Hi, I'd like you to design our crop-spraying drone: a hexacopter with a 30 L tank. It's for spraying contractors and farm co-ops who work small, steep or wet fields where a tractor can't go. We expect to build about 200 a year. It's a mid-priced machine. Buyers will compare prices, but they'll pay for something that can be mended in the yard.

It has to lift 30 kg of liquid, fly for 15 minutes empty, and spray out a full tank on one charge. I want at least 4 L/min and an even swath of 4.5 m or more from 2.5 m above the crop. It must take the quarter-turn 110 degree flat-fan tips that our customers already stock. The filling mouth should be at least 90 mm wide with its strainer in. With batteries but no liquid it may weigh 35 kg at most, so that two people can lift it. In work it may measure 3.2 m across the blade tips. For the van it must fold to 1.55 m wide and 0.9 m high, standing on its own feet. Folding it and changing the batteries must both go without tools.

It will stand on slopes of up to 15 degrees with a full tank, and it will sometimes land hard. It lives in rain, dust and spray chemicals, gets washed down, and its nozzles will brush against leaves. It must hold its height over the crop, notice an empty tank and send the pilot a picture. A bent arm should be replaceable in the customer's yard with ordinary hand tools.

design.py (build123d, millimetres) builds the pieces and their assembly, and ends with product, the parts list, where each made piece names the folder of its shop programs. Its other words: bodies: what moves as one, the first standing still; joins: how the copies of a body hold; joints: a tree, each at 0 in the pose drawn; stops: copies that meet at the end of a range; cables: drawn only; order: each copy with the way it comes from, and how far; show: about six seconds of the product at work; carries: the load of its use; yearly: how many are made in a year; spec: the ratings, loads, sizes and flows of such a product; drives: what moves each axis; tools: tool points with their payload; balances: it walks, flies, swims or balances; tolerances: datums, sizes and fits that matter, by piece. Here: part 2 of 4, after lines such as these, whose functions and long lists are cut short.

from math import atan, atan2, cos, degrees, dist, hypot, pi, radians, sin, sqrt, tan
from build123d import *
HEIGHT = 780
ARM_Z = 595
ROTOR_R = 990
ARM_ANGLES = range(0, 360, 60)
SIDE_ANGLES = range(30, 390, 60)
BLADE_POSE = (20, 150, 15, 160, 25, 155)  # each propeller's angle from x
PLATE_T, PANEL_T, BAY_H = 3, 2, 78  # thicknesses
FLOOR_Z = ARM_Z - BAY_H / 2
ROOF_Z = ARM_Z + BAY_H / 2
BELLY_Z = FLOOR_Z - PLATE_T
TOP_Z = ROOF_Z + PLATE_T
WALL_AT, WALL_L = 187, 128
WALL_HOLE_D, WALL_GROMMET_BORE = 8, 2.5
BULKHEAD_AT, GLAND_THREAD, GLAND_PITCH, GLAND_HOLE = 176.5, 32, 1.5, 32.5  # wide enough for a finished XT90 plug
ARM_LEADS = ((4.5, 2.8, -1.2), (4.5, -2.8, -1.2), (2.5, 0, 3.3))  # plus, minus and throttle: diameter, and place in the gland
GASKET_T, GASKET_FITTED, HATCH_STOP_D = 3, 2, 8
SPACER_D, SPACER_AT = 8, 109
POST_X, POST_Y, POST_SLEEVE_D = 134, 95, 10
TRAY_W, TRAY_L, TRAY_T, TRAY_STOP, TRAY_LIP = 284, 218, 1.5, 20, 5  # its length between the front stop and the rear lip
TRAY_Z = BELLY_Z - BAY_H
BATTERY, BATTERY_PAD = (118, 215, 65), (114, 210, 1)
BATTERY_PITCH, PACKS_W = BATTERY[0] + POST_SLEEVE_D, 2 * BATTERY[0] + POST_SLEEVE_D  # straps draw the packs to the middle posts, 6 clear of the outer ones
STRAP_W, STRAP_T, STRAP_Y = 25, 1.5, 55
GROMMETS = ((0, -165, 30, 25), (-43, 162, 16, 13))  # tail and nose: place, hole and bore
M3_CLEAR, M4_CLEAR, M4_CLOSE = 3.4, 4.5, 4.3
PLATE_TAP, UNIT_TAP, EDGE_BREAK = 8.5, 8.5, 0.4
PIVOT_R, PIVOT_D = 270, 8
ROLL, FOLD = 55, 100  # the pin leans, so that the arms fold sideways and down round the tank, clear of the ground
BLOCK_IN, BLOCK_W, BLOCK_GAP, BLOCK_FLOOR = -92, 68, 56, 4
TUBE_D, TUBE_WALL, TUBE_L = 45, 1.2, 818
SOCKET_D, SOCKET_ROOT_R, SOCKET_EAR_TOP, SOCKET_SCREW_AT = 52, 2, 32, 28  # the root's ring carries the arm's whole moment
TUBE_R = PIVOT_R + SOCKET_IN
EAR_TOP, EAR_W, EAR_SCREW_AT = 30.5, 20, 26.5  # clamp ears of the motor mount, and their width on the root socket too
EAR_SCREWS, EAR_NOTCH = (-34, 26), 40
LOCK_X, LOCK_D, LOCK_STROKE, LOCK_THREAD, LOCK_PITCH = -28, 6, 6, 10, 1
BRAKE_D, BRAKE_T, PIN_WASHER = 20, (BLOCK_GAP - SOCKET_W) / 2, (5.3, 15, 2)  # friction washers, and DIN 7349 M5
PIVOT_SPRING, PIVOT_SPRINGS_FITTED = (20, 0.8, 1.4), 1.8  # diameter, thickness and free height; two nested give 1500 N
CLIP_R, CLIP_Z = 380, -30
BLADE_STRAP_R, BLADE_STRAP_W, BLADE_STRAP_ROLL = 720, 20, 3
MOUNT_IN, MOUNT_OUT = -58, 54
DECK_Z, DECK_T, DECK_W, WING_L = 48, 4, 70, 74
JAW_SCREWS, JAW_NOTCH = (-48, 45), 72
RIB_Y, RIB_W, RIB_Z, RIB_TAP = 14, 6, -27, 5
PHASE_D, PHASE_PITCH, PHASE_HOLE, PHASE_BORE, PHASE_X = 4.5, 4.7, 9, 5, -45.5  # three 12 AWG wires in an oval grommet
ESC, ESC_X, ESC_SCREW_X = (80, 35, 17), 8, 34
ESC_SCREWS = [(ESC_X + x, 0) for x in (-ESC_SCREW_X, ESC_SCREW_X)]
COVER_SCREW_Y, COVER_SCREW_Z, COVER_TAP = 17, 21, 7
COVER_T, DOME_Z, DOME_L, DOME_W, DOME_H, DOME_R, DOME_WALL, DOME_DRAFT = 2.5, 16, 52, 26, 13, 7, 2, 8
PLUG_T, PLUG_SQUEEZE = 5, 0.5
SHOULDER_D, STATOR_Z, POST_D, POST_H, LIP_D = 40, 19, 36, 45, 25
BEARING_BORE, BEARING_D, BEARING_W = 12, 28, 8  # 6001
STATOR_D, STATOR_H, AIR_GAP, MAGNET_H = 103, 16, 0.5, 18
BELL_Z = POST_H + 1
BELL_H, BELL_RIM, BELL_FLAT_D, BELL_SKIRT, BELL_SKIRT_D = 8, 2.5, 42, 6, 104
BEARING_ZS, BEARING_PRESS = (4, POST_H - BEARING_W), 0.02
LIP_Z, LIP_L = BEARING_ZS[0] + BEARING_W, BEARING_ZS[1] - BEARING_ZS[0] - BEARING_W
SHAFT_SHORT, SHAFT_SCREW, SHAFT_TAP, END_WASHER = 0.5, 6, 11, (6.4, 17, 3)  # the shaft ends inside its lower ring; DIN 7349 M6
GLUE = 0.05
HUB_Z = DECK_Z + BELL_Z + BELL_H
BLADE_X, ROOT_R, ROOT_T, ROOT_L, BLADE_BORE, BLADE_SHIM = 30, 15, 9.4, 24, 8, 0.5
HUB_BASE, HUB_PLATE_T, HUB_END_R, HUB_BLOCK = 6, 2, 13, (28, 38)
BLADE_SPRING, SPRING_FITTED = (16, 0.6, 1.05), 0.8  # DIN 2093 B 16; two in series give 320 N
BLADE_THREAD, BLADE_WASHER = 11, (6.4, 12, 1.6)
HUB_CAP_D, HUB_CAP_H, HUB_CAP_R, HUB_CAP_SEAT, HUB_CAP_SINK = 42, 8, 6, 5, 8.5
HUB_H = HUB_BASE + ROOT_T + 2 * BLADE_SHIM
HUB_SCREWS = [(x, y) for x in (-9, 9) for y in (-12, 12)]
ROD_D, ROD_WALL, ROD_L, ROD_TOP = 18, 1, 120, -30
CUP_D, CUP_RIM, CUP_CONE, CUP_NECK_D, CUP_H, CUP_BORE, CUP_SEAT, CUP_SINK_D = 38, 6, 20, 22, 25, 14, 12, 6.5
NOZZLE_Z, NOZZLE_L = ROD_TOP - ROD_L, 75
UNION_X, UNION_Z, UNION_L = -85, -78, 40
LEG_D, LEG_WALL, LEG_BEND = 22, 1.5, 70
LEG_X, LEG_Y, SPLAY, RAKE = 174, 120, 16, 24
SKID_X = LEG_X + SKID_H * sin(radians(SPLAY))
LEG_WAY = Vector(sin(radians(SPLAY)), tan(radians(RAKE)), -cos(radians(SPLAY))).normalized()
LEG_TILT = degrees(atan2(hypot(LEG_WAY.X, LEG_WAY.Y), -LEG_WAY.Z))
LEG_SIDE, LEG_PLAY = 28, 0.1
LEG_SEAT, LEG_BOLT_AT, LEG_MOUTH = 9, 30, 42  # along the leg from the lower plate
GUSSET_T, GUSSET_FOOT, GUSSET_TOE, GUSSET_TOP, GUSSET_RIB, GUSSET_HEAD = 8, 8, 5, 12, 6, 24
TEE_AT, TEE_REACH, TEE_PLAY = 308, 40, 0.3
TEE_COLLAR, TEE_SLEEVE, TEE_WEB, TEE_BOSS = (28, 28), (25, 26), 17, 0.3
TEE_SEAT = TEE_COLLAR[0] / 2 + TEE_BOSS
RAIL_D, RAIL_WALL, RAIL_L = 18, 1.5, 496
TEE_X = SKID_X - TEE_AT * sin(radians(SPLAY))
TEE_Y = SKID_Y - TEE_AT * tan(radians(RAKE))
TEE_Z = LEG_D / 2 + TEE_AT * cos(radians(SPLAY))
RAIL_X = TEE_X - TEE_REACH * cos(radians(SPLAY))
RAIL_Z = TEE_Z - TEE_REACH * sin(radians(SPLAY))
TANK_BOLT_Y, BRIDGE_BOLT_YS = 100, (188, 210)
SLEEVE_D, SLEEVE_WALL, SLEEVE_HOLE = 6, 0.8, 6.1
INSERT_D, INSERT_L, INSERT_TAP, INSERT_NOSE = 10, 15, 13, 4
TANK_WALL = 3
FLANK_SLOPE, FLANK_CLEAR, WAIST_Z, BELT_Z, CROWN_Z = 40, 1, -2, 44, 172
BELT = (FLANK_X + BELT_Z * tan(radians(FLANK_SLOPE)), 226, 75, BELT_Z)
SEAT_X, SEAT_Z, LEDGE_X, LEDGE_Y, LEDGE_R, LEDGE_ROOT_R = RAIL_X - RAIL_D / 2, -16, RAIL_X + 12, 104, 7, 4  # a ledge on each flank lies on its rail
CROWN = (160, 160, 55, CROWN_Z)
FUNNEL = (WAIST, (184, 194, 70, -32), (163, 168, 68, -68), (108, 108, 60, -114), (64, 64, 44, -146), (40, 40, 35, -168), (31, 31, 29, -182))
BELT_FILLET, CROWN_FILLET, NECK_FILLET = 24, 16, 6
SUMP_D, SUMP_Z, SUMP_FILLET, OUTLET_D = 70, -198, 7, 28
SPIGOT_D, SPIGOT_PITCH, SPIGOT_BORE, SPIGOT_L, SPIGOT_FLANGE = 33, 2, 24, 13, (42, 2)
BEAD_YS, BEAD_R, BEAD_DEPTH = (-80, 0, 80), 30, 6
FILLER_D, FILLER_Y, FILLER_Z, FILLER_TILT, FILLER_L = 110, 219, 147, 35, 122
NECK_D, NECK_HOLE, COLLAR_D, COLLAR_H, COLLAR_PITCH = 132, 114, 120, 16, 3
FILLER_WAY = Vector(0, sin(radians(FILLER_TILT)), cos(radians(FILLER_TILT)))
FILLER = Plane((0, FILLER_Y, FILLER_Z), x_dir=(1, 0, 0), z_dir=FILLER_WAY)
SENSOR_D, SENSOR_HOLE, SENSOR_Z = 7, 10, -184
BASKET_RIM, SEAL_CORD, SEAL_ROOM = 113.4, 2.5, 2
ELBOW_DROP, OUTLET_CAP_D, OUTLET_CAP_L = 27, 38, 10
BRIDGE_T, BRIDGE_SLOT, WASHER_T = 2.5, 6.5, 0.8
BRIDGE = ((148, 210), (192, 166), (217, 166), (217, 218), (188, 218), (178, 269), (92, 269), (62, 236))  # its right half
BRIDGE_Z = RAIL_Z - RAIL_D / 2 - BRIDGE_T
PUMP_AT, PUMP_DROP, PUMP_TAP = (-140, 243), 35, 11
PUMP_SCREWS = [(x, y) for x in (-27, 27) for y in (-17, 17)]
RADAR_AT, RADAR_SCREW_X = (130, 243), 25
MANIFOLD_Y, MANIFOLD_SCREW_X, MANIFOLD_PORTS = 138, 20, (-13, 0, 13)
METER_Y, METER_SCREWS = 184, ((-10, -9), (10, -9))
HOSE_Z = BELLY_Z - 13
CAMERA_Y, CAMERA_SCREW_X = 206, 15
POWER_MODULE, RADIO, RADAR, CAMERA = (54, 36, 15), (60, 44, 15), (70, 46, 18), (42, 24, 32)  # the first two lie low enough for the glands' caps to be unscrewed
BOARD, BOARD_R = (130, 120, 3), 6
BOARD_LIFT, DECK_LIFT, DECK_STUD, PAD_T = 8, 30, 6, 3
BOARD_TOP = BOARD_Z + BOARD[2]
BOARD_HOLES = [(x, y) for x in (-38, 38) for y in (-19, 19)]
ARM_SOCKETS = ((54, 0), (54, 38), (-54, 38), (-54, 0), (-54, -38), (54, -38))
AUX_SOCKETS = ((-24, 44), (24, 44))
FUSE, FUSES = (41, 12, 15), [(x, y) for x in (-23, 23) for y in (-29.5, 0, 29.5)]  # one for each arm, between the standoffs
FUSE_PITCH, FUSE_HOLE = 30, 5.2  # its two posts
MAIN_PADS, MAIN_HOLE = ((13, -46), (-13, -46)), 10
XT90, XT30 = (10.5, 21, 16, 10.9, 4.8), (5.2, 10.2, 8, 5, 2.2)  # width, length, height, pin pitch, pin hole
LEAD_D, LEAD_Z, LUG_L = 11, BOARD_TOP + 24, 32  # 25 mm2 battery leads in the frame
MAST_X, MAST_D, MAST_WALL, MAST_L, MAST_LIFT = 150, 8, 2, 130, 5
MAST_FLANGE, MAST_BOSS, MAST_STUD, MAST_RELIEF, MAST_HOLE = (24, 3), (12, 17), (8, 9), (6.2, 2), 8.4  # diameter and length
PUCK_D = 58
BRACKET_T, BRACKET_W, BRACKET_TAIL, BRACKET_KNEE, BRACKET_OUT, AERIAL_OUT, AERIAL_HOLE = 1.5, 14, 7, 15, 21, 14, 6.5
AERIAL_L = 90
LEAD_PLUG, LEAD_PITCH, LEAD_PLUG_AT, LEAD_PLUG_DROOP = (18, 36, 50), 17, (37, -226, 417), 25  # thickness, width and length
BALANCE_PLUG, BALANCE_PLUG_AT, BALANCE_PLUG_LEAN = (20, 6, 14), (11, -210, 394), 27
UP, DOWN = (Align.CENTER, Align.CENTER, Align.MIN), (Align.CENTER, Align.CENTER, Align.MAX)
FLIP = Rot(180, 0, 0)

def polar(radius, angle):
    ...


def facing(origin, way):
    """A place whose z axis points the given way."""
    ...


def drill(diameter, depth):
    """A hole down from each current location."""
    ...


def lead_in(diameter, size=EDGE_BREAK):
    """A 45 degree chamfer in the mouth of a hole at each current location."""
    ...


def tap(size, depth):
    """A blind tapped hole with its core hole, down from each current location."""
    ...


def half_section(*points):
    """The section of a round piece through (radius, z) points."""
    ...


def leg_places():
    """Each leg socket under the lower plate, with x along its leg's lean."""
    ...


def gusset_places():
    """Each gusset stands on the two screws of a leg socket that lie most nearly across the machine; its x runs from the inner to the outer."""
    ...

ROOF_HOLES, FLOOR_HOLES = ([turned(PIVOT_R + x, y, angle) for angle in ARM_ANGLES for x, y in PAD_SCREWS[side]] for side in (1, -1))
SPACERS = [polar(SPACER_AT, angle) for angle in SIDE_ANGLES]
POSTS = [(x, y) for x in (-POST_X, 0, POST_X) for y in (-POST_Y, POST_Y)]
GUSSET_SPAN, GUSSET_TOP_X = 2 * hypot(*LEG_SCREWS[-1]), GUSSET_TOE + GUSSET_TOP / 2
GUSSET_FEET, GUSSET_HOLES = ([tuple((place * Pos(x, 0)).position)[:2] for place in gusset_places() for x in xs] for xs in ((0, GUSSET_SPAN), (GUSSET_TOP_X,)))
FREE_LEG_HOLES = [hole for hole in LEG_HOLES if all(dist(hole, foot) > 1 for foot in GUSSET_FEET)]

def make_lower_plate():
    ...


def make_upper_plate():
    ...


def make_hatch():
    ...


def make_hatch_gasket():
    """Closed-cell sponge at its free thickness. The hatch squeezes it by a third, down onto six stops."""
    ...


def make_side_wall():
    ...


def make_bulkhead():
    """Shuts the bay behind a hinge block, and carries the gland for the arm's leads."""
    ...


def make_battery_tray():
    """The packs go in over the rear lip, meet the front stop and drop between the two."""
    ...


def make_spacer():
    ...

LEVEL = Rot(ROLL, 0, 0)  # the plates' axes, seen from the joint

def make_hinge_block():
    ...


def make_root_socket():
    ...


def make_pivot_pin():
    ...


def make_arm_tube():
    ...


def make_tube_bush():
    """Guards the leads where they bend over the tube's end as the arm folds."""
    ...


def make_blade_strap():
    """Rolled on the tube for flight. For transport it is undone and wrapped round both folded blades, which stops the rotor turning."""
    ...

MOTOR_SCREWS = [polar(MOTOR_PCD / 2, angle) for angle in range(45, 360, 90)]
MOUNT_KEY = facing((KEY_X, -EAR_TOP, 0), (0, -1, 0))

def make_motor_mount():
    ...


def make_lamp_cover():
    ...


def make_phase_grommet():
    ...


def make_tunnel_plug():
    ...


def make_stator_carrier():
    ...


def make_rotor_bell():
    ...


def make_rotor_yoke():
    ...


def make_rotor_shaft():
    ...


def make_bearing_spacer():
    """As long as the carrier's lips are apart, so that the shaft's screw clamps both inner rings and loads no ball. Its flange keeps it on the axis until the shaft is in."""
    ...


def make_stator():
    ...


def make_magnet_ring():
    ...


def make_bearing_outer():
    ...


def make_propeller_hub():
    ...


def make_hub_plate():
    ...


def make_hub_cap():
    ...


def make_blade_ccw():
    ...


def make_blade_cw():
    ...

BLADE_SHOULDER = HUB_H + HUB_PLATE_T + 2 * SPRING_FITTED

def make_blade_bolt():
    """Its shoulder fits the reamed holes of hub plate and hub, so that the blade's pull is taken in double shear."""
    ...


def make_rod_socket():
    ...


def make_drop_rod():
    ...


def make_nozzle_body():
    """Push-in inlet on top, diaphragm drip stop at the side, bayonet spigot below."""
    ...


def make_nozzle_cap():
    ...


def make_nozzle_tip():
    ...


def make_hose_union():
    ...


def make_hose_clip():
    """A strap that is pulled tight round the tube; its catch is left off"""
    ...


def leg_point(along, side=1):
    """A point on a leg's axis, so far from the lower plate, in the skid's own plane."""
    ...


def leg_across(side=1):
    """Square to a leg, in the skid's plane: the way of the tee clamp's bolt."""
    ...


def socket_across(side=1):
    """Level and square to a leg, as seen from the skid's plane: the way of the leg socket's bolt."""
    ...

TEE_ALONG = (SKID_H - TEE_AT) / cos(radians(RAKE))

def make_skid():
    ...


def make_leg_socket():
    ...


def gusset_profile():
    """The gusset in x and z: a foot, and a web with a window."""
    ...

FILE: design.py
def make_leg_gusset():
    """Ties a leg socket to the upper plate, so that a sideways landing loads both plates in their planes."""
    with BuildPart() as gusset:
        extrude(Plane.XZ * gusset_profile(), GUSSET_T / 2, both=True)
        with Locations((0, 0, GUSSET_FOOT), (GUSSET_SPAN, 0, GUSSET_FOOT)):
            drill(M4_CLOSE, GUSSET_FOOT)
        with Locations((GUSSET_TOP_X, 0, BAY_H)):
            tap(4, PLATE_TAP)
    return gusset.part


def make_tee_clamp_right():
    """Collar on the leg at the origin, sleeve for the rail inboard of it."""
    rail = Vector(RAIL_X - TEE_X, 0, RAIL_Z - TEE_Z)
    collar, sleeve = facing((0, 0, 0), LEG_WAY), facing(rail, (0, 1, 0))
    leg_bolt = facing((0, 0, 0), leg_across().rotate(Axis.Y, -SPLAY))
    with BuildPart() as tee:
        for place, (diameter, length) in ((collar, TEE_COLLAR), (sleeve, TEE_SLEEVE)):
            with Locations(place):
                Cylinder(diameter / 2, length)
        with Locations(facing((0, 0, 0), rail)):
            Cylinder(TEE_WEB / 2, TEE_REACH, align=UP)
        with Locations(leg_bolt, Pos(rail)):
            Cylinder(4.5, 2 * TEE_SEAT)
        for place, diameter in ((collar, LEG_D), (sleeve, RAIL_D)):
            with Locations(place):
                Cylinder((diameter + TEE_PLAY) / 2, 32, mode=Mode.SUBTRACT)
        with Locations(leg_bolt, Pos(rail)):
            Cylinder(M4_CLEAR / 2, 2 * TEE_SEAT, mode=Mode.SUBTRACT)
    return tee.part


def make_tee_clamp_left():
    with BuildPart() as tee:
        add(mirror(make_tee_clamp_right(), Plane.XZ, mode=Mode.PRIVATE))
    return tee.part


def make_tank_rail():
    with BuildPart() as rail:
        with BuildSketch(Plane.XZ):
            Circle(RAIL_D / 2)
            Circle(RAIL_D / 2 - RAIL_WALL, mode=Mode.SUBTRACT)
        extrude(amount=RAIL_L / 2, both=True)
        with Locations(*[facing((0, end * TANK_BOLT_Y, 0), (1, 0, 0)) for end in (-1, 1)], *[Pos(0, end * y) for end in (-1, 1) for y in BRIDGE_BOLT_YS]):
            Hole(SLEEVE_HOLE / 2)
        with Locations((0, -TEE_Y), (0, TEE_Y)):
            Hole(M4_CLOSE / 2)
    return rail.part


def make_rail_sleeve():
    """Lies across the rail and takes a bolt's clamp, which would crush the tube."""
    with BuildPart() as sleeve:
        Cylinder(SLEEVE_D / 2, RAIL_D, align=UP)
        Hole(SLEEVE_D / 2 - SLEEVE_WALL)
    return sleeve.part


# ---- Tank
def tank_section(half_width, half_length, corner, z):
    with BuildSketch(Plane.XY.offset(z)) as section:
        RectangleRounded(2 * half_width, 2 * half_length, corner)
    return section.sketch


def level_edges(part, z):
    return part.edges().filter_by(lambda edge: abs(edge.position_at(0).Z - z) + abs(edge.position_at(0.5).Z - z) < 0.01)


def tank_sections(wall):
    """The sections from the crown down, each set in by the wall, measured square to its slope."""
    rows = [CROWN, BELT, *FUNNEL]
    for k, (*halves, corner, z) in enumerate(rows):
        neighbours = [row for row in rows[max(k - 1, 0):k + 2] if row[3] != z]
        insets = [wall * sum(hypot(1, (row[i] - half) / (row[3] - z)) for row in neighbours) / len(neighbours) for i, half in enumerate(halves)]
        halves = [half - inset for half, inset in zip(halves, insets)]
        if k == 0:
            halves, z = [half + wall * (wide - half) / (z - BELT_Z) for half, wide in zip(halves, BELT)], z - wall
        yield tank_section(*halves, min(corner - wall, min(halves) - 1), z)


def tank_ledge(wall):
    """The step in the right flank: its ledge lies on the rail, and its upright seat takes the bolts. Its ends run out at 45 degrees."""
    root, top = SEAT_X - 30, BELT_Z - 8
    with BuildPart() as ledge:
        with BuildSketch(Plane.XZ) as step:
            Polygon((root, SEAT_Z - SEAT_X + root), (SEAT_X, SEAT_Z), (SEAT_X, RAIL_D / 2), (LEDGE_X, RAIL_D / 2), (LEDGE_X, top), (root, BELT_Z + 20), align=None)
            fillet(step.vertices().sort_by_distance((SEAT_X, RAIL_D / 2, 0))[0], LEDGE_ROOT_R)
            fillet([step.vertices().sort_by_distance(corner)[0] for corner in ((SEAT_X, SEAT_Z, 0), (LEDGE_X, RAIL_D / 2, 0), (LEDGE_X, top, 0))], LEDGE_R)
            offset(amount=-wall)
        extrude(amount=2 * LEDGE_Y, both=True)
        for end in (-1, 1):
            split(bisect_by=Plane((LEDGE_X, end * LEDGE_Y, 0), z_dir=(1, end, 0)).offset(-wall), keep=Keep.BOTTOM)
        ramps = ledge.faces().filter_by(lambda face: abs(face.normal_at().Y) > 0.5)
        fillet(ramps.edges().filter_by_position(Axis.X, root + 2 * TANK_WALL, LEDGE_X), NECK_FILLET - wall)
    return ledge.part


def insert_pocket(wall):
    """A round-nosed core pin forms it. The wall closes over the pin, so that no bolt opens into the tank."""
    with BuildPart() as pocket:
        Cylinder(INSERT_D / 2 + wall, INSERT_L + INSERT_NOSE + wall, align=DOWN)
        fillet(pocket.edges().sort_by(Axis.Z)[0], INSERT_NOSE + wall)
    return pocket.part


TANK_SEATS = [Rot(0, 0, turn) * facing((SEAT_X, end * TANK_BOLT_Y, 0), (1, 0, 0)) for turn in (0, 180) for end in (1, -1)]


def tank_body(wall=0):
    """The tank as it leaves the mould, or with a wall the room inside it."""
    sections, ledge = list(tank_sections(wall)), tank_ledge(wall)
    with BuildPart() as body:
        loft(sections[:3], ruled=True)
        fillet(level_edges(body, CROWN_Z - wall), CROWN_FILLET - wall)
        fillet(level_edges(body, BELT_Z), BELT_FILLET - wall)
        loft(sections[2:])
        with Locations((0, 0, SUMP_Z + wall)):
            Cylinder(SUMP_D / 2 - wall, 50, align=UP)
        fillet(level_edges(body, SUMP_Z + wall), SUMP_FILLET - wall)
        with Locations(*[(0, y, CROWN_Z + BEAD_R - BEAD_DEPTH) for y in BEAD_YS]):
            Cylinder(BEAD_R + wall, 2 * BELT[0], rotation=(0, 90, 0), mode=Mode.SUBTRACT)
        with Locations(FILLER.offset(-wall)):
            Cylinder(NECK_D / 2 - wall, FILLER_L, align=DOWN)
        fillet(body.edges(Select.NEW), NECK_FILLET + wall)
        fillet(body.faces().sort_by(Axis(FILLER.origin, FILLER_WAY))[-1].edges(), NECK_FILLET - wall)
        with PolarLocations(0, 2):
            add(ledge)
        with Locations(*TANK_SEATS):
            add(insert_pocket(wall), mode=Mode.SUBTRACT)
    return body.part


def make_tank():
    with BuildPart() as tank:
        add(tank_body())
        add(tank_body(TANK_WALL), mode=Mode.SUBTRACT)
        with Locations(FILLER):
            drill(NECK_HOLE, 2 * TANK_WALL)
        with Locations(facing((0, 0, SUMP_Z), (0, 0, -1))):
            drill(OUTLET_D, 2 * TANK_WALL)
        with Locations(facing((0, SUMP_D / 2, SENSOR_Z), (0, 1, 0))):
            drill(SENSOR_HOLE, 2 * TANK_WALL)
    return tank.part


def make_tank_insert():
    """Pressed hot into its pocket, which flows into its knurl. The knurl stands 0.2 proud and is left off"""
    with BuildPart() as insert:
        Cylinder(INSERT_D / 2, INSERT_L, align=DOWN)
        drill(4, INSERT_TAP)
    return insert.part


def make_filler_collar():
    bore, pilot = FILLER_D / 2, NECK_HOLE / 2 - 0.2
    with BuildPart() as collar:
        revolve(half_section((bore, -5), (pilot - 0.5, -5), (pilot, -4), (pilot, 0), (COLLAR_D / 2, 0), (COLLAR_D / 2, COLLAR_H), (bore, COLLAR_H)))
    return collar.part


def make_filler_basket():
    rim = FILLER_D / 2
    with BuildPart() as basket:
        revolve(half_section((rim - 4, SEAL_ROOM), (BASKET_RIM / 2, SEAL_ROOM), (BASKET_RIM / 2, 0), (rim - 1, 0), (rim - 10, -70), (0, -70), (0, -68.5), (rim - 11.5, -68.5)))
        with Locations((0, 0, -20), (0, 0, -50)), PolarLocations(rim - 6, 8):
            Box(24, 28, 24, mode=Mode.SUBTRACT)  # mesh panels
    return basket.part


def make_filler_cap():
    neck = COLLAR_D / 2
    with BuildPart() as cap:
        revolve(half_section((1, SEAL_ROOM), (neck, SEAL_ROOM), (neck, -14), (neck + 3, -14), (neck + 3, 3), (neck + 1, 4.5), (11, 4.5), (10, 13), (1, 13)))
        with Locations((0, 0, -5.5)), PolarLocations(neck + 3.5, 12):
            Cylinder(2.5, 17)
    return cap.part


def make_outlet_spigot():
    bore, pilot, (flange, rim) = SPIGOT_BORE / 2, OUTLET_D / 2 - 0.2, SPIGOT_FLANGE
    with BuildPart() as spigot:
        revolve(half_section((bore, TANK_WALL), (pilot, TANK_WALL), (pilot, 0), (flange / 2, 0), (flange / 2, -rim), (SPIGOT_D / 2, -rim), (SPIGOT_D / 2, -SPIGOT_L), (bore, -SPIGOT_L)))
    return spigot.part


def make_outlet_strainer():
    """Goes up into the sump from outside; the outlet cap holds its rim on the spigot's end."""
    cage, top = SPIGOT_BORE / 2 - 0.5, 52
    with BuildPart() as strainer:
        revolve(half_section((0, top), (cage - 1, top), (cage, 0), (13.2, 0), (13.2, -SEAL_ROOM), (cage - 1.5, -SEAL_ROOM), (cage - 2.5, top - 1.5), (0, top - 1.5)))
        with Locations((0, 0, 31)), PolarLocations(cage - 1, 6):
            Box(6, 6, 32, mode=Mode.SUBTRACT)  # mesh panels
    return strainer.part


def make_outlet_elbow():
    """A ribbed cap, undone by hand, with a swivel elbow in its floor; the two as one piece"""
    mouth, floor, outside = OUTLET_CAP_L - SPIGOT_L, -SPIGOT_L - SEAL_ROOM, OUTLET_CAP_D / 2
    with BuildPart() as elbow:
        revolve(half_section((0, -ELBOW_DROP - 9), (7, -ELBOW_DROP - 9), (10, -ELBOW_DROP - 5), (10, floor - 3), (outside - 1, floor - 3), (outside, floor - 2), (outside, mouth),
                             (SPIGOT_D / 2, mouth), (SPIGOT_D / 2, floor), (0, floor)))
        with Locations((0, 0, mouth)), PolarLocations(outside, 8):
            Cylinder(1.2, mouth - floor, align=DOWN)
        with Locations(facing((0, 0, -ELBOW_DROP), (1, 0, 0))):
            Cylinder(8.5, 24, align=UP)
        drill(9, ELBOW_DROP + 4)
        with Locations(facing((24, 0, -ELBOW_DROP), (1, 0, 0))):
            drill(12, 12)
            drill(8, 24)
    return elbow.part


def make_sensor_grommet():
    """The sensor's stem squeezes it against the hole; its barb lies behind the tank's wall."""
    bore, shank = SENSOR_D / 2, SENSOR_HOLE / 2 + 0.4
    with BuildPart() as grommet:
        revolve(half_section((bore, -7), (shank - 0.8, -7), (shank + 0.5, -TANK_WALL - 1), (shank, -TANK_WALL - 1), (shank, 0), (7, 0), (7, 2), (bore, 2)))
    return grommet.part


def make_level_sensor():
    stem = SENSOR_D / 2 + 0.05
    with BuildPart() as sensor:
        revolve(half_section((0, -13), (stem + 0.4, -8), (stem + 0.4, -7), (stem, -7), (stem, 2), (5.5, 2), (5.5, 14), (0, 14)))
    return sensor.part


# ---- Pump and plumbing
PUMP_HOLES = [(PUMP_AT[0] + x, PUMP_AT[1] + y) for x, y in PUMP_SCREWS]
BRIDGE_BOLTS = [(x, y) for x in (-RAIL_X, RAIL_X) for y in BRIDGE_BOLT_YS]
RADAR_HOLES = [(RADAR_AT[0] + x, RADAR_AT[1]) for x in (-RADAR_SCREW_X, RADAR_SCREW_X)]


def make_pump_plate():
    """Bridges the rails ahead of the tank, and ties the two skids."""
    with BuildPart() as plate:
        with BuildSketch() as outline:
            Polygon(*BRIDGE, *[(-x, y) for x, y in BRIDGE[::-1]], align=None)
            fillet(outline.vertices(), 6)
            with Locations(*BRIDGE_BOLTS):
                SlotOverall(BRIDGE_SLOT, M4_CLEAR, mode=Mode.SUBTRACT)
        extrude(amount=BRIDGE_T, dir=(0, 0, 1))
        with Locations(*PUMP_HOLES):
            Hole(M4_CLEAR / 2)
        with Locations(*RADAR_HOLES):
            Hole(M3_CLEAR / 2)
    return plate.part


PUMP_INLET, PUMP_OUTLET = Vector(-42, 37, -PUMP_DROP), Vector(-104, -16, -PUMP_DROP)


def make_pump_body():
    """Hangs by its foot: motor toward +x, diaphragm head with inlet, outlet and bleed valve toward -x."""
    with BuildPart() as pump:
        with BuildSketch():
            RectangleRounded(66, 46, 5)
        extrude(amount=-PUMP_TAP - 1)
        with BuildSketch(Plane.YZ.offset(-44)):
            with Locations((0, -PUMP_DROP)):
                Circle(25)
        extrude(amount=94)
        with BuildSketch(Plane.YZ.offset(-88)):
            with Locations((0, -PUMP_DROP)):
                RectangleRounded(54, 52, 12)
        extrude(amount=44)
        with Locations(facing((-66, 20, -PUMP_DROP), (0, 1, 0))):
            Cylinder(7, 17, align=UP)
        with Locations(facing(PUMP_INLET, (1, 0, 0))):
            Cylinder(8.5, 33, align=DOWN)
            drill(12, 10)
            drill(8, 24)
        with Locations(facing(PUMP_OUTLET, (-1, 0, 0))):
            Cylinder(7.5, 20, align=DOWN)
            drill(10, 10)
            drill(6.5, 30)
        with Locations(facing((-52, 0, -PUMP_DROP - 18), (-0.7, 0, -0.7))):
            Cone(8, 2.5, 38, align=UP)
        with Locations(facing((-66, PUMP_INLET.Y, -PUMP_DROP), (0, 1, 0))):
            drill(8, 22)
        with Locations(facing((-62, 0, -PUMP_DROP), (1, 0, 0))):
            drill(42, 16)  # valve chamber
        with Locations(facing((46, 0, -PUMP_DROP), (1, 0, 0))):
            drill(36, 60)
            drill(8.1, 100)
        with Locations(*PUMP_SCREWS):
            drill(4, PUMP_TAP)
    return pump.part


def make_pump_rotor():
    with BuildPart() as rotor:
        with Locations(facing((45.9, 0, -PUMP_DROP), (1, 0, 0))):
            Cylinder(17.5, 59.8, align=DOWN)
            Cylinder(4, 98, align=DOWN)
    return rotor.part


def make_manifold():
    """One 10 mm inlet toward +y, three 8 mm push-in outlets at each end."""
    port_z = HOSE_Z - BELLY_Z
    with BuildPart() as manifold:
        with BuildSketch():
            RectangleRounded(64, 42, 3)
        extrude(amount=-21)
        with Locations(*[facing((side * 32, y, port_z), (side, 0, 0)) for side in (-1, 1) for y in MANIFOLD_PORTS]):
            drill(8, 10)
            drill(6, 32)
        with Locations(facing((0, 21, port_z), (0, 1, 0))):
            drill(10, 8)
            drill(7, 38)
        with Locations((-MANIFOLD_SCREW_X, 0), (MANIFOLD_SCREW_X, 0)):
            drill(3, UNIT_TAP)
    return manifold.part


def make_flow_meter():
    """Turbine meter: inlet toward -x, its outlet stem pushed into the manifold."""
    port_z, stem = HOSE_Z - BELLY_Z, METER_Y - MANIFOLD_Y - 21 + 8
    with BuildPart() as meter:
        Cylinder(17, 24, align=DOWN)
        with Locations(facing((0, 0, port_z), (-1, 0, 0))):
            Cylinder(7.5, 34, align=UP)
        with Locations(facing((0, 0, port_z), (0, -1, 0))):
            Cylinder(5, stem, align=UP)
            Cylinder(3.5, stem, align=UP, mode=Mode.SUBTRACT)
        with Locations(facing((-34, 0, port_z), (-1, 0, 0))):
            drill(10, 10)
            drill(7.4, 38)
        with Locations(*METER_SCREWS):
            drill(3, UNIT_TAP)
    return meter.part


# ---- Electrics
def make_distribution_board():
    with BuildPart() as board:
        with BuildSketch():
            RectangleRounded(*BOARD[:2], BOARD_R)
        extrude(amount=BOARD[2])
        with Locations(*BOARD_HOLES):
            Hole(3.2 / 2)
        with Locations(*MAIN_PADS):
            Hole(MAIN_HOLE / 2)
        with Locations(*FUSES), Locations((-FUSE_PITCH / 2, 0), (FUSE_PITCH / 2, 0)):
            Hole(FUSE_HOLE / 2)
        for places, (*_, pitch, hole) in ((ARM_SOCKETS, XT90), (AUX_SOCKETS, XT30)):
            with Locations(*places), Locations((0, -pitch / 2), (0, pitch / 2)):
                Hole(hole / 2)
    return board.part


def keyed_outline(width, length):
    """The outline of an XT connector: two corners are cut, so that it mates one way only."""
    with BuildSketch() as outline:
        Rectangle(width, length)
        chamfer(outline.vertices().group_by(Axis.Y)[0], width / 4)
    return outline.sketch


def make_power_socket(size):
    width, length, height, pitch, hole = size
    with BuildPart() as socket:
        extrude(keyed_outline(width, length), height)
        extrude(Plane.XY.offset(height) * keyed_outline(width - 1.6, length - 1.6), -height * 0.6, mode=Mode.SUBTRACT)
        with Locations((0, -pitch / 2), (0, pitch / 2)):
            Cylinder(hole / 2 - 0.1, BOARD[2] + 1.5, align=DOWN)
    return socket.part


def make_power_plug(size):
    width, length, height, *_ = size
    with BuildPart() as plug:
        extrude(Plane.XY.offset(height) * keyed_outline(width, length), height)
        extrude(Plane.XY.offset(height) * keyed_outline(width - 1.56, length - 1.56), -height * 0.6)
    return plug.part


def make_module(size, corner=3, holes=(), hang=False):
    """A cased or potted unit that stands on z = 0, or hangs from it, with M3 holes in that face."""
    with BuildPart() as module:
        with BuildSketch():
            RectangleRounded(*size[:2], corner)
        extrude(amount=-size[2] if hang else size[2])
        chamfer(module.edges().group_by(Axis.Z)[0 if hang else -1], min(1, size[2] / 5))
        for x, y in holes:
            with Locations(facing((x, y, 0), (0, 0, 1 if hang else -1))):
                drill(3, UNIT_TAP)
    return module.part


def make_arm_fuse():
    """The fuse and the two posts that it is screwed to, as one piece."""
    with BuildPart() as fuse:
        add(make_module(FUSE))
        with Locations((-FUSE_PITCH / 2, 0), (FUSE_PITCH / 2, 0)):
            Cylinder(FUSE_HOLE / 2 - 0.1, BOARD[2] + 1.5, align=DOWN)
    return fuse.part


def make_motor_controller():
    with BuildPart() as controller:
        with BuildSketch(Plane.YZ):
            RectangleRounded(*ESC[1:], 1.2, align=(Align.CENTER, Align.MAX))
        extrude(amount=ESC[0] / 2, both=True)
        with Locations((-ESC_SCREW_X, 0), (ESC_SCREW_X, 0)):
            drill(3, 7)
    return controller.part


def make_camera():
    with BuildPart() as camera:
        add(make_module(CAMERA, holes=[(-CAMERA_SCREW_X, 0), (CAMERA_SCREW_X, 0)]))
        with Locations(facing((0, 10, 17), (0, 1, 0))):
            Cylinder(9, 14, align=UP)
        with Locations(facing((0, 24, 17), (0, 1, 0))):
            drill(13, 1.5)
    return camera.part


def make_battery():
    with BuildPart() as battery:
        Box(*BATTERY, align=UP)
        fillet(battery.edges(), 5)
    return battery.part


def make_battery_strap():
    width, height = PACKS_W, BATTERY[2] + BATTERY_PAD[2] + TRAY_T
    with BuildPart() as strap:
        for grow, mode in ((STRAP_T, Mode.ADD), (0, Mode.SUBTRACT)):
            with BuildSketch(Plane.XZ) as loop:
                with Locations((0, height / 2)):
                    Rectangle(width + 2 * grow, height + 2 * grow)
                fillet(loop.vertices().group_by(Axis.Y)[-1], 5 + grow)
            extrude(amount=STRAP_W / 2, both=True, mode=mode)
    return strap.part


def make_lead_plug():
    """Both halves of a two-pole plug, mated. Its keyed outline lets a pack meet only the machine, and only one way round."""
    thickness, width, length = LEAD_PLUG
    with BuildPart() as plug:
        extrude(keyed_outline(thickness - 2, width - 2), length / 2, both=True)
        for z in (-17, -11, -5, 1, 7, 13):
            extrude(Plane.XY.offset(z) * keyed_outline(thickness, width), 4)
        with GridLocations(0, LEAD_PITCH, 1, 2):
            Hole(LEAD_D / 2)
    return plug.part


def make_balance_plug():
    with BuildPart() as plug:
        Box(*BALANCE_PLUG, align=DOWN)
        drill(3, BALANCE_PLUG[2] - 2)
    return plug.part


def make_main_terminal():
    """A brass post in the board's pad, the lead's lug, and a boot over the M8 screw."""
    height = LEAD_Z - BOARD_TOP
    with BuildPart() as terminal:
        Cylinder(MAIN_HOLE / 2 - 0.1, BOARD[2] + 1.5, align=DOWN)
        Cylinder(9, height + 12, align=UP)
        with Locations(facing((0, -LUG_L, height), (0, -1, 0))):
            Cylinder(LEAD_D / 2 + 1.5, LUG_L, align=DOWN)
            drill(LEAD_D, 12)
    return terminal.part


def make_lead_tie():
    """Lies aslant round both battery leads and the spacer between them, so that a pull on their plugs doesn't reach the board."""
    span, width, slant = SPACER_D + LEAD_D, 4.8, 45
    with BuildPart() as tie:
        for strap, mode in ((1.3, Mode.ADD), (0, Mode.SUBTRACT)):
            with BuildSketch(Plane.XY.rotated((slant, 0, 0))):
                Rectangle(span, SPACER_D / cos(radians(slant)) + width + 2 * strap)
                with GridLocations(span, 0, 2, 1):
                    SlotOverall(LEAD_D / sin(radians(slant)) + width + 2 * strap, LEAD_D + 2 * strap, rotation=90)
                if strap:
                    with Locations(((span + LEAD_D) / 2, 0)):
                        Rectangle(7, 7, align=(Align.MIN, Align.CENTER))
            extrude(amount=width / 2, both=True, mode=mode)
    return tie.part


def make_cable_gland():
    """z = 0 is the face that bears on the bulkhead; the cap squeezes a slit three-hole insert onto the leads. With the insert out, a finished plug passes."""
    with BuildPart() as gland:
        revolve(half_section((0, -10), (GLAND_THREAD / 2, -10), (GLAND_THREAD / 2, 8), (19.5, 8), (19.5, 19), (14, 24), (0, 24)))
        for z, height in ((0, 4), (8, 7)):
            with BuildSketch(Plane.XY.offset(z)):
                RegularPolygon(20, 6, major_radius=False)
            extrude(amount=height)
        for d, y, z in ARM_LEADS:
            with Locations((y, -z)):
                Hole(d / 2)
    return gland.part


def make_grommet(hole, bore, panel):
    bore, hole = bore / 2, hole / 2
    with BuildPart() as grommet:
        revolve(half_section((bore, -2), (hole + 2, -2), (hole + 2, 0), (hole, 0), (hole, panel), (hole + 1.5, panel), (hole, panel + 2), (bore, panel + 2)))
    return grommet.part


def make_blind_grommet():
    """A membrane shuts its bore."""
    hole = WALL_HOLE_D / 2
    with BuildPart() as grommet:
        revolve(half_section((0, -2), (hole + 2, -2), (hole + 2, 0), (hole, 0), (hole, PANEL_T), (hole + 0.7, PANEL_T), (hole - 0.5, PANEL_T + 2),
                             (hole - 1.8, PANEL_T + 2), (hole - 1.8, -1), (0, -1)))
    return grommet.part


def make_mast_foot():
    (flange, rim), (boss, height), (stud, length), (relief, gap) = MAST_FLANGE, MAST_BOSS, MAST_STUD, MAST_RELIEF
    with BuildPart() as foot:
        revolve(half_section((0, -length), (stud / 2 - 0.8, -length), (stud / 2, 0.8 - length), (stud / 2, -gap), (relief / 2, -gap), (relief / 2, 0),
                             (flange / 2, 0), (flange / 2, rim), (boss / 2, rim), (boss / 2, height), (0, height)))
        with Locations((0, 0, height)):
            drill(MAST_D + 2 * GLUE, height - MAST_LIFT)
            lead_in(MAST_D + 2 * GLUE)
        Hole(MAST_D / 2 - MAST_WALL)
        with Locations(Pos(0, 0, -length) * FLIP):
            lead_in(MAST_D - 2 * MAST_WALL)
    return foot.part


def make_mast():
    with BuildPart() as mast:
        Cylinder(MAST_D / 2, MAST_L, align=UP)
        Hole(MAST_D / 2 - MAST_WALL)
    return mast.part


def make_antenna_puck():
    socket = TOP_Z + MAST_LIFT + MAST_L - HEIGHT
    with BuildPart() as puck:
        revolve(half_section((0, 0), (PUCK_D / 2 - 7, 0), (PUCK_D / 2, -4), (PUCK_D / 2, -8), (PUCK_D / 2 - 12, -11), (7, -16), (6, -21),
                             (MAST_D / 2 + GLUE, -21), (MAST_D / 2 + GLUE, socket), (0, socket)))
    return puck.part


BRACKET_FOOT = Pos(0, 0, BRACKET_KNEE) * LEVEL  # level, on the outside of the bend


def make_aerial_bracket():
    """Lies on the lower cheek, under the pivot screw, and carries the aerial on a level foot."""
    knee, foot, inward = Vector(0, BRACKET_KNEE), Vector(polar(BRACKET_OUT, ROLL)), Vector(polar(BRACKET_T, ROLL - 90))
    inner_knee = knee + (BRACKET_T, -BRACKET_T * tan(radians(90 - ROLL) / 2))
    with BuildPart() as bracket:
        with BuildSketch(Plane.YZ) as side:
            Polygon((0, -BRACKET_TAIL), (BRACKET_T, -BRACKET_TAIL), inner_knee, knee + foot + inward, knee + foot, knee, align=None)
            fillet(side.vertices().sort_by_distance(knee)[0], 2 * BRACKET_T)
            fillet(side.vertices().sort_by_distance(inner_knee)[0], BRACKET_T)
        extrude(amount=BRACKET_W / 2, both=True)
        with Locations(facing((0, BRACKET_T, 0), (0, 1, 0)), BRACKET_FOOT * Pos(0, AERIAL_OUT, 0)):
            drill(AERIAL_HOLE, BRACKET_T)
    return bracket.part


def make_aerial():
    """SMA bulkhead whip."""
    with BuildPart() as aerial:
        revolve(half_section((0, 7), (3, 7), (3, 0), (5, 0), (5, -22), (4, -26), (2.5, -AERIAL_L), (0, -AERIAL_L)))
    return aerial.part


# ---- Standard parts
def make_plunger_body():
    """Index plunger M10 x 1; z = 0 is the face that bears on the cheek."""
    cheek = (BLOCK_W - BLOCK_GAP) / 2
    with BuildPart() as body:
        revolve(half_section((0, -cheek), (LOCK_THREAD / 2, -cheek), (LOCK_THREAD / 2, 11), (0, 11)))
        with BuildSketch():
            RegularPolygon(6, 6, major_radius=False)
        extrude(amount=4)
        Hole(LOCK_D / 2)
        with Locations((0, 0, LOCK_STROKE + 2)):
            drill(7.6, LOCK_STROKE + 2)
    return body.part


def make_plunger_pin():
    tip, radius = (TUBE_D - BLOCK_W) / 2 + 0.3, LOCK_D / 2 - 0.03
    with BuildPart() as pin:
        revolve(half_section((0, tip), (radius - 0.4, tip), (radius, tip + 0.6), (radius, 0), (3.7, 0), (3.7, 2), (radius, 2), (radius, 11),
                             (5.5, 11), (5.5, 15), (9, 17), (9, 20), (6, 22), (0, 22)))
    return pin.part


def make_screw(kind, size, length):
    """ISO 4762 cap screw or ISO 7380 button screw."""
    key = {3: 2, 4: 2.5, 5: 3, 6: 4}[size] if kind == "ISO7380" else {3: 2.5, 4: 3}[size]
    with BuildPart() as screw:
        if kind == "ISO7380":
            head, height = {3: 5.7, 4: 7.6, 5: 9.5, 6: 10.5}[size] / 2, 0.55 * size
            crown = (head, 0.15 * height), (0.78 * head, 0.65 * height), (0.62 * key, height)
        else:
            head, height = {3: 5.5, 4: 7}[size] / 2, size
            crown = (head, 0.9 * height), (0.9 * head, height)
        revolve(half_section((0, -length), (0.38 * size, -length), (size / 2, 0.12 * size - length), (size / 2, 0), (head, 0), *crown, (0, height)))
        with BuildSketch(Plane.XY.offset(height)):
            RegularPolygon(key / 2, 6, major_radius=False)
        extrude(amount=-0.55 * height, mode=Mode.SUBTRACT)
    return screw.part


def make_nut(size, across, height, collar=0):
    """A hexagon nut or standoff; collar: the height of its nylon ring."""
    with BuildPart() as nut:
        with BuildSketch():
            RegularPolygon(across / 2, 6, major_radius=False)
        extrude(amount=height)
        if collar:
            Cylinder(0.47 * across, height + collar, align=UP)
        Hole(size / 2)
    return nut.part


def make_stud_standoff():
    with BuildPart() as standoff:
        with BuildSketch():
            RegularPolygon(5.5 / 2, 6, major_radius=False)
        extrude(amount=DECK_LIFT)
        Cylinder(3 / 2, DECK_STUD, align=DOWN)
        with Locations((0, 0, DECK_LIFT)):
            drill(3, 8)
    return standoff.part


def make_washer(bore, outside, thickness):
    with BuildPart() as washer:
        Cylinder(outside / 2, thickness, align=UP)
        Hole(bore / 2)
    return washer.part


def make_disc_spring(outside, thickness, free):
    """A disc spring for an 8 mm pin, at its free height."""
    bore = 8.2 / 2
    with BuildPart() as spring:
        revolve(half_section((outside / 2, 0), (outside / 2, thickness), (bore, free), (bore, free - thickness)))
    return spring.part


def make_o_ring(bore):
    with BuildPart() as ring:
        Torus((bore + SEAL_CORD) / 2, SEAL_CORD / 2)
    return ring.part


def make_rail_plug():
    shank = RAIL_D / 2 - RAIL_WALL + PLUG_SQUEEZE
    with BuildPart() as plug:
        revolve(half_section((0, -8), (shank - 1, -8), (shank, -6), (shank, 0), (RAIL_D / 2, 0), (RAIL_D / 2, 1.5), (RAIL_D / 2 - 2, 3), (0, 3)))
    return plug.part


# ---- Places
ARMS = [Location((0, 0, ARM_Z), angle) for angle in ARM_ANGLES]
HINGES = [arm * Location((PIVOT_R, 0, 0), (-ROLL, 0, 0)) for arm in ARMS]
PODS = [arm * Pos(ROTOR_R, 0, 0) for arm in ARMS]
MOTORS = [pod * Pos(0, 0, DECK_Z) for pod in PODS]
HUBS = [pod * Location((0, 0, HUB_Z), pose - angle) for pod, pose, angle in zip(PODS, BLADE_POSE, ARM_ANGLES)]
BELLS = [hub * Pos(0, 0, -BELL_H) for hub in HUBS]

BLADES = [hub * Rot(0, 0, turn) * Pos(BLADE_X, 0, HUB_BASE + BLADE_SHIM + ROOT_T / 2) for hub in HUBS for turn in (0, 180)]
LOCKS = [hinge * facing((LOCK_X, BLOCK_W / 2, 0), (0, 1, 0)) for hinge in HINGES]
NOZZLES = [pod * Pos(0, 0, NOZZLE_Z) for pod in PODS]
TIPS = [nozzle * Rot(0, 0, -angle) for nozzle, angle in zip(NOZZLES, ARM_ANGLES)]  # each cap clamps its tip with the fan across the line of flight
SIDES = [Rot(0, 0, 0), Rot(0, 0, 180)]
SKIDS = [side * Location((SKID_X, 0, LEG_D / 2), (0, -SPLAY, 0)) for side in SIDES]
LEG_BOLTS = [skid * facing(leg_point(LEG_BOLT_AT, end), socket_across(end)) for skid in SKIDS for end in (1, -1)]
TEE_BOLTS = [skid * facing(leg_point(TEE_ALONG, end), leg_across(end)) for skid in SKIDS for end in (1, -1)]
RAIL_BOLTS = [side * Pos(RAIL_X, end * TEE_Y, RAIL_Z) * FLIP for side in SIDES for end in (1, -1)]
TANK = Pos(0, 0, RAIL_Z)
SENSOR = TANK * facing((0, SUMP_D / 2, SENSOR_Z), (0, 1, 0))
WALLS, BULKHEADS = ([Rot(0, 0, angle) * Plane.YZ.location * Pos(0, ARM_Z, apothem - PANEL_T / 2) for angle in angles]
                    for angles, apothem in ((SIDE_ANGLES, WALL_AT), (ARM_ANGLES, BULKHEAD_AT)))
GLAND_X = BULKHEAD_AT - PANEL_T / 2 - PIVOT_R
GLANDS = [hinge * Plane((GLAND_X, 0, 0), x_dir=(0, 1, 0), z_dir=(-1, 0, 0)).location for hinge in HINGES]
CHEEKS = [hinge * facing((0, -BLOCK_W / 2, 0), (0, -1, 0)) for hinge in HINGES]
PIN_ENDS = [hinge * facing((0, BLOCK_W / 2 + (k == 0) * BRACKET_T, 0), (0, 1, 0)) for k, hinge in enumerate(HINGES)]
BLADE_SEATS = [hub * Pos(x, 0, 0) for hub in HUBS for x in (BLADE_X, -BLADE_X)]
LEAD_PLUGS = [Plane((side * LEAD_PLUG_AT[0], LEAD_PLUG_AT[1] + side * LEAD_PITCH / 2, LEAD_PLUG_AT[2]), x_dir=(sin(radians(LEAD_PLUG_DROOP)), 0, side * cos(radians(LEAD_PLUG_DROOP))),
                    z_dir=(side * cos(radians(LEAD_PLUG_DROOP)), 0, -sin(radians(LEAD_PLUG_DROOP)))).location for side in (1, -1)]
BALANCE_PLUGS = [Location((side * BALANCE_PLUG_AT[0], *BALANCE_PLUG_AT[1:]), (-BALANCE_PLUG_LEAN, 0, 0)) for side in (1, -1)]
MOUTH = TANK * FILLER.offset(COLLAR_H).location
PUMP = Pos(*PUMP_AT, BRIDGE_Z)
BRACKET = HINGES[0] * Pos(0, BLOCK_W / 2, 0)
AERIAL = BRACKET * BRACKET_FOOT * Pos(0, AERIAL_OUT, -BRACKET_T)
MASTS = [Pos(x, 0, TOP_Z) for x in (-MAST_X, MAST_X)]

if __name__ == "__main__":
    m3x6, m3x8, m3x10, m5x12, m6x12 = (make_screw("ISO7380", *size) for size in ((3, 6), (3, 8), (3, 10), (5, 12), (6, 12)))
    m4x8, m4x10, m4x12, m4x14, m4x20, m4x30 = (make_screw("ISO7380", 4, length) for length in (8, 10, 12, 14, 20, 30))
    m3x16, m4x35 = make_screw("ISO4762", 3, 16), make_screw("ISO4762", 4, 35)
    m4_washer, m4_nut, m8_nut, m6_nut = make_washer(4.3, 9, WASHER_T), make_nut(4, 7, 3.2, 1.8), make_nut(8, 13, 4), make_nut(6, 10, 3.2)
    tail_grommet, nose_grommet = (make_grommet(hole, bore, PLATE_T) for _, _, hole, bore in GROMMETS)
    wall_grommet, blind_grommet, phase_grommet = make_grommet(WALL_HOLE_D, WALL_GROMMET_BORE, PANEL_T), make_blind_grommet(), make_phase_grommet()
    bulkhead, gland, gland_nut, hatch_stop = make_bulkhead(), make_cable_gland(), make_nut(GLAND_THREAD, 41, 6), make_washer(M4_CLOSE, HATCH_STOP_D, GASKET_FITTED)
    post_sleeve = make_washer(SPACER_D - 0.4, POST_SLEEVE_D, BAY_H - 2)
    wall, spacer, strap, battery, battery_pad = make_side_wall(), make_spacer(), make_battery_strap(), make_battery(), make_module(BATTERY_PAD)
    block, socket, pin, tube, bush, clip = make_hinge_block(), make_root_socket(), make_pivot_pin(), make_arm_tube(), make_tube_bush(), make_hose_clip()
    plunger_body, plunger_pin, blade_strap = make_plunger_body(), make_plunger_pin(), make_blade_strap()
    pivot_washer, pivot_spring, pin_washer = make_washer(8.2, BRAKE_D, BRAKE_T), make_disc_spring(*PIVOT_SPRING), make_washer(*PIN_WASHER)
    mount, cover, tunnel_plug, controller, lamp = make_motor_mount(), make_lamp_cover(), make_tunnel_plug(), make_motor_controller(), make_module((6, 20, 3), 1)
    carrier, stator, bell, yoke, magnets, shaft = make_stator_carrier(), make_stator(), make_rotor_bell(), make_rotor_yoke(), make_magnet_ring(), make_rotor_shaft()
    outer_ring, inner_ring, shim = make_bearing_outer(), make_washer(BEARING_BORE, 17.1, BEARING_W), make_washer(12.1, 17, BELL_Z - POST_H)
    bearing_spacer, end_washer = make_bearing_spacer(), make_washer(*END_WASHER)
    hub, hub_plate, hub_cap, blade_ccw, blade_cw = make_propeller_hub(), make_hub_plate(), make_hub_cap(), make_blade_ccw(), make_blade_cw()
    blade_bolt, blade_spring, blade_washer = make_blade_bolt(), make_disc_spring(*BLADE_SPRING), make_washer(8.2, 24, BLADE_SHIM)
    m6_washer, blade_nut = make_washer(*BLADE_WASHER), make_nut(6, 10, 5.2, 1.8)
    gusset, terminal, balance_plug, arm_fuse = make_leg_gusset(), make_main_terminal(), make_balance_plug(), make_arm_fuse()
    cup, rod, nozzle, nozzle_cap, tip, union = make_rod_socket(), make_drop_rod(), make_nozzle_body(), make_nozzle_cap(), make_nozzle_tip(), make_hose_union()
    skid, leg_socket, tee_right, tee_left, rail, rail_plug = make_skid(), make_leg_socket(), make_tee_clamp_right(), make_tee_clamp_left(), make_tank_rail(), make_rail_plug()
    sleeve, insert, lead_plug, foot, mast, puck = make_rail_sleeve(), make_tank_insert(), make_lead_plug(), make_mast_foot(), make_mast(), make_antenna_puck()
    arm_socket, arm_plug, aux_socket, aux_plug = make_power_socket(XT90), make_power_plug(XT90), make_power_socket(XT30), make_power_plug(XT30)
    standoff, stud_standoff, pad = make_nut(3, 5.5, BOARD_LIFT), make_stud_standoff(), make_module((14, 14, PAD_T), 2)
    assembly = Compound(children=[
        Pos(0, 0, BELLY_Z) * make_lower_plate(),  # Lower plate-1
        Pos(0, 0, ROOF_Z) * make_upper_plate(),  # Upper plate-1
        Pos(0, 0, TOP_Z) * make_hatch_gasket(),  # Hatch gasket-1
        *[Pos(x, y, TOP_Z) * hatch_stop for x, y in SPACERS],  # Hatch stop
        Pos(0, 0, TOP_Z + GASKET_FITTED) * make_hatch(),  # Hatch-1
        *[place * wall for place in WALLS],  # Side wall
        *[place * wall_grommet for place in WALLS[:2]],  # Wall grommet
        *[place * blind_grommet for place in WALLS[2:]],  # Blind grommet
        *[place * bulkhead for place in BULKHEADS],  # Bulkhead
        *[place * gland for place in GLANDS],  # Cable gland
        *[place * Pos(0, 0, -PANEL_T) * FLIP * gland_nut for place in GLANDS],  # Gland nut
        *[Pos(x, y, FLOOR_Z) * spacer for x, y in SPACERS],  # Spacer
        *[Pos(x, y, TRAY_Z) * spacer for x, y in POSTS],  # Spacer
        *[Pos(x, y, TRAY_Z + 1) * post_sleeve for x, y in POSTS],  # Post sleeve
        *[Pos(x, y, BELLY_Z) * FLIP * m4x10 for x, y in SPACERS],  # Spacer screw, thread lock
        *[Pos(x, y, FLOOR_Z) * m4x10 for x, y in POSTS],  # Spacer screw, thread lock
        *[Pos(x, y, TRAY_Z - TRAY_T) * FLIP * m4x8 for x, y in POSTS],  # Tray screw, thread lock
        *[Pos(x, y, TOP_Z + GASKET_FITTED + PLATE_T) * m4x14 for x, y in SPACERS],  # Hatch screw, nylon patch
        Pos(0, 0, TRAY_Z) * make_battery_tray(),  # Battery tray-1
        Pos(*GROMMETS[0][:2], BELLY_Z) * tail_grommet,  # Tail grommet-1
        Pos(*GROMMETS[1][:2], BELLY_Z) * nose_grommet,  # Nose grommet-1
        *[hinge * block for hinge in HINGES],  # Hinge block
        *[Pos(x, y, BELLY_Z) * FLIP * m4x10 for x, y in FLOOR_HOLES],  # Block screw, thread lock
        *[Pos(x, y, TOP_Z) * m4x10 for x, y in ROOF_HOLES],  # Block screw, thread lock
        *[cheek * Pos(0, 0, PIVOT_SPRINGS_FITTED) * FLIP * pin for cheek in CHEEKS],  # Pivot pin
        *[cheek * Pos(0, 0, z) * pivot_spring for cheek in CHEEKS for z in (0, PIVOT_SPRING[1])],  # Pivot spring
        *[hinge * facing((0, side * BLOCK_GAP / 2, 0), (0, -side, 0)) * pivot_washer for hinge in HINGES for side in (-1, 1)],  # Pivot washer
        *[place * pin_washer for place in PIN_ENDS],  # Pin washer
        *[place * Pos(0, 0, PIN_WASHER[2]) * m5x12 for place in PIN_ENDS],  # Pivot screw, thread lock
        *[lock * plunger_body for lock in LOCKS],  # Lock body
        *[lock * plunger_pin for lock in LOCKS],  # Lock plunger
        *[hinge * socket for hinge in HINGES],  # Root socket
        *[hinge * facing((x, EAR_W / 2, SOCKET_SCREW_AT), (0, 1, 0)) * m4x20 for hinge in HINGES for x in EAR_SCREWS],  # Socket screw, thread lock
        *[arm * Pos(TUBE_R, 0, 0) * tube for arm in ARMS],  # Arm tube
        *[arm * facing((TUBE_R, 0, 0), (-1, 0, 0)) * bush for arm in ARMS],  # Tube bush
        *[arm * Pos(CLIP_R, 0, 0) * clip for arm in ARMS],  # Hose clip
        *[arm * Pos(BLADE_STRAP_R, 0, 0) * blade_strap for arm in ARMS],  # Blade strap
        *[pod * mount for pod in PODS],  # Motor mount
        *[pod * MOUNT_KEY * m4x10 for pod in PODS],  # Key screw, thread lock
        *[pod * Pos(x, EAR_SCREW_AT, -EAR_W / 2) * FLIP * m4x20 for pod in PODS for x in JAW_SCREWS],  # Mount screw, thread lock
        *[pod * Pos(ESC_X, 0, DECK_Z - DECK_T) * controller for pod in PODS],  # Motor controller
        *[pod * Pos(x, y, DECK_Z) * m3x8 for pod in PODS for x, y in ESC_SCREWS],  # Controller screw, thread lock
        *[pod * Pos(PHASE_X, 0, DECK_Z - DECK_T) * phase_grommet for pod in PODS],  # Phase grommet
        *[pod * Location((ESC_X + ESC[0] / 2, 0, DECK_Z - DECK_T - 4.5), (0, 90, 0)) * lamp for pod in PODS],  # Arm lamp
        *[pod * Plane.YZ.offset(MOUNT_OUT).location * cover for pod in PODS],  # Lamp cover
        *[pod * facing((MOUNT_OUT + COVER_T, y, COVER_SCREW_Z), (1, 0, 0)) * m3x8 for pod in PODS for y in (-COVER_SCREW_Y, COVER_SCREW_Y)],  # Cover screw, nylon patch
        *[pod * Plane.YZ.offset(MOUNT_IN).location * tunnel_plug for pod in PODS],  # Tunnel plug
        *[motor * carrier for motor in MOTORS],  # Stator carrier
        *[motor * Pos(x, y, -DECK_T) * FLIP * m4x10 for motor in MOTORS for x, y in MOTOR_SCREWS],  # Motor screw, thread lock
        *[motor * Pos(0, 0, STATOR_Z) * stator for motor in MOTORS],  # Motor stator
        *[motor * Pos(0, 0, z) * outer_ring for motor in MOTORS for z in BEARING_ZS],  # Bearing outer ring
        *[motor * Pos(0, 0, z) * inner_ring for motor in MOTORS for z in BEARING_ZS],  # Bearing inner ring
        *[motor * Pos(0, 0, POST_H) * shim for motor in MOTORS],  # Rotor shim
        *[place * shaft for place in BELLS],  # Rotor shaft
        *[motor * Pos(0, 0, LIP_Z + LIP_L / 2) * bearing_spacer for motor in MOTORS],  # Bearing spacer
        *[motor * Pos(0, 0, BEARING_ZS[0]) * FLIP * end_washer for motor in MOTORS],  # Shaft washer
        *[motor * Pos(0, 0, BEARING_ZS[0] - END_WASHER[2]) * FLIP * m6x12 for motor in MOTORS],  # Shaft screw, thread lock
        *[place * bell for place in BELLS],  # Rotor bell
        *[place * yoke for place in BELLS],  # Rotor yoke
        *[place * Pos(0, 0, STATOR_Z + STATOR_H / 2 - BELL_Z) * magnets for place in BELLS],  # Rotor magnets
        *[place * hub for place in HUBS],  # Propeller hub
        *[place * Pos(0, 0, HUB_H) * hub_plate for place in HUBS],  # Hub plate
        *[place * Pos(0, 0, HUB_H + HUB_PLATE_T) * hub_cap for place in HUBS],  # Hub cap
        *[place * Pos(x, y, HUB_H + HUB_PLATE_T + HUB_CAP_SEAT) * m4x30 for place in HUBS for x, y in HUB_SCREWS],  # Hub screw, thread lock
        *[place * blade_ccw for k, place in enumerate(BLADES) if k // 2 % 2 == 0],  # Propeller blade CCW
        *[place * blade_cw for k, place in enumerate(BLADES) if k // 2 % 2 == 1],  # Propeller blade CW
        *[place * Pos(0, 0, z) * blade_washer for place in BLADES for z in (-ROOT_T / 2 - BLADE_SHIM, ROOT_T / 2)],  # Blade washer
        *[seat * Pos(0, 0, BLADE_SHOULDER - SPRING_FITTED) * turn * blade_spring for seat in BLADE_SEATS for turn in (FLIP, Location())],  # Blade spring
        *[seat * Pos(0, 0, BLADE_SHOULDER) * blade_bolt for seat in BLADE_SEATS],  # Blade bolt
        *[seat * FLIP * m6_washer for seat in BLADE_SEATS],  # Blade nut washer
        *[seat * FLIP * Pos(0, 0, BLADE_WASHER[2]) * blade_nut for seat in BLADE_SEATS],  # Blade nut
        *[pod * Pos(0, 0, RIB_Z) * cup for pod in PODS],  # Rod socket
        *[pod * Pos(0, y, RIB_Z - CUP_SEAT) * FLIP * m3x16 for pod in PODS for y in (-RIB_Y, RIB_Y)],  # Rod screw, thread lock
        *[pod * Pos(0, 0, ROD_TOP) * rod for pod in PODS],  # Drop rod
        *[place * nozzle for place in NOZZLES],  # Nozzle body
        *[place * nozzle_cap for place in NOZZLES],  # Nozzle cap
        *[place * tip for place in TIPS],  # Nozzle tip
        *[pod * facing((UNION_X, 0, UNION_Z), (1, 0, 0)) * union for pod in PODS],  # Hose union
        *[place * skid for place in SKIDS],  # Skid
        *[Pos(0, 0, BELLY_Z) * place * Rot(0, -LEG_TILT, 0) * leg_socket for place in leg_places()],  # Leg socket
        *[Pos(x, y, FLOOR_Z) * m4x10 for x, y in FREE_LEG_HOLES],  # Leg screw, thread lock
        *[Pos(0, 0, FLOOR_Z) * place * gusset for place in gusset_places()],  # Leg gusset
        *[Pos(x, y, FLOOR_Z + GUSSET_FOOT) * m4x20 for x, y in GUSSET_FEET],  # Gusset screw, thread lock
        *[Pos(x, y, TOP_Z) * m4x10 for x, y in GUSSET_HOLES],  # Leg screw, thread lock
        *[place * Pos(0, 0, LEG_SIDE / 2) * m4x35 for place in LEG_BOLTS],  # Cross bolt
        *[place * Pos(0, 0, TEE_SEAT) * m4x35 for place in TEE_BOLTS + RAIL_BOLTS],  # Cross bolt
        *[place * FLIP * Pos(0, 0, seat) * m4_nut for places, seat in ((LEG_BOLTS, LEG_SIDE / 2), (TEE_BOLTS + RAIL_BOLTS, TEE_SEAT)) for place in places],  # Lock nut
        *[side * Pos(TEE_X, TEE_Y, TEE_Z) * tee_right for side in SIDES],  # Tee clamp right
        *[side * Pos(TEE_X, -TEE_Y, TEE_Z) * tee_left for side in SIDES],  # Tee clamp left
        *[side * Pos(RAIL_X, 0, RAIL_Z) * rail for side in SIDES],  # Tank rail
        *[side * facing((RAIL_X, end * RAIL_L / 2, RAIL_Z), (0, end, 0)) * rail_plug for side in SIDES for end in (1, -1)],  # Rail plug
        TANK * make_tank(),  # Tank-1
        *[TANK * seat * insert for seat in TANK_SEATS],  # Tank insert
        *[TANK * seat * sleeve for seat in TANK_SEATS],  # Rail sleeve
        *[TANK * seat * Pos(0, 0, RAIL_D) * m4_washer for seat in TANK_SEATS],  # Tank washer
        *[TANK * seat * Pos(0, 0, RAIL_D + WASHER_T) * m4x30 for seat in TANK_SEATS],  # Tank bolt, thread lock
        TANK * FILLER.location * make_filler_collar(),  # Filler collar-1
        MOUTH * make_filler_basket(),  # Filler basket-1
        MOUTH * Pos(0, 0, SEAL_ROOM / 2) * make_o_ring(114),  # Cap seal-1
        MOUTH * make_filler_cap(),  # Filler cap-1
        TANK * Pos(0, 0, SUMP_Z) * make_outlet_spigot(),  # Outlet spigot-1
        TANK * Pos(0, 0, SUMP_Z - SPIGOT_L) * make_outlet_strainer(),  # Outlet strainer-1
        TANK * Pos(0, 0, SUMP_Z - SPIGOT_L - SEAL_ROOM / 2) * make_o_ring(27),  # Outlet seal-1
        TANK * Pos(0, 0, SUMP_Z) * make_outlet_elbow(),  # Outlet elbow-1
        SENSOR * make_sensor_grommet(),  # Sensor grommet-1
        SENSOR * make_level_sensor(),  # Level sensor-1
        Pos(0, 0, BRIDGE_Z) * make_pump_plate(),  # Pump plate-1
        *[Pos(x, y, RAIL_Z - RAIL_D / 2) * sleeve for x, y in BRIDGE_BOLTS],  # Rail sleeve
        *[Pos(x, y, z) * m4_washer for z in (BRIDGE_Z - WASHER_T, RAIL_Z + RAIL_D / 2) for x, y in BRIDGE_BOLTS],  # Plate washer
        *[Pos(x, y, BRIDGE_Z - WASHER_T) * FLIP * m4x30 for x, y in BRIDGE_BOLTS],  # Plate bolt
        *[Pos(x, y, RAIL_Z + RAIL_D / 2 + WASHER_T) * m4_nut for x, y in BRIDGE_BOLTS],  # Lock nut
        PUMP * make_pump_body(),  # Pump body-1
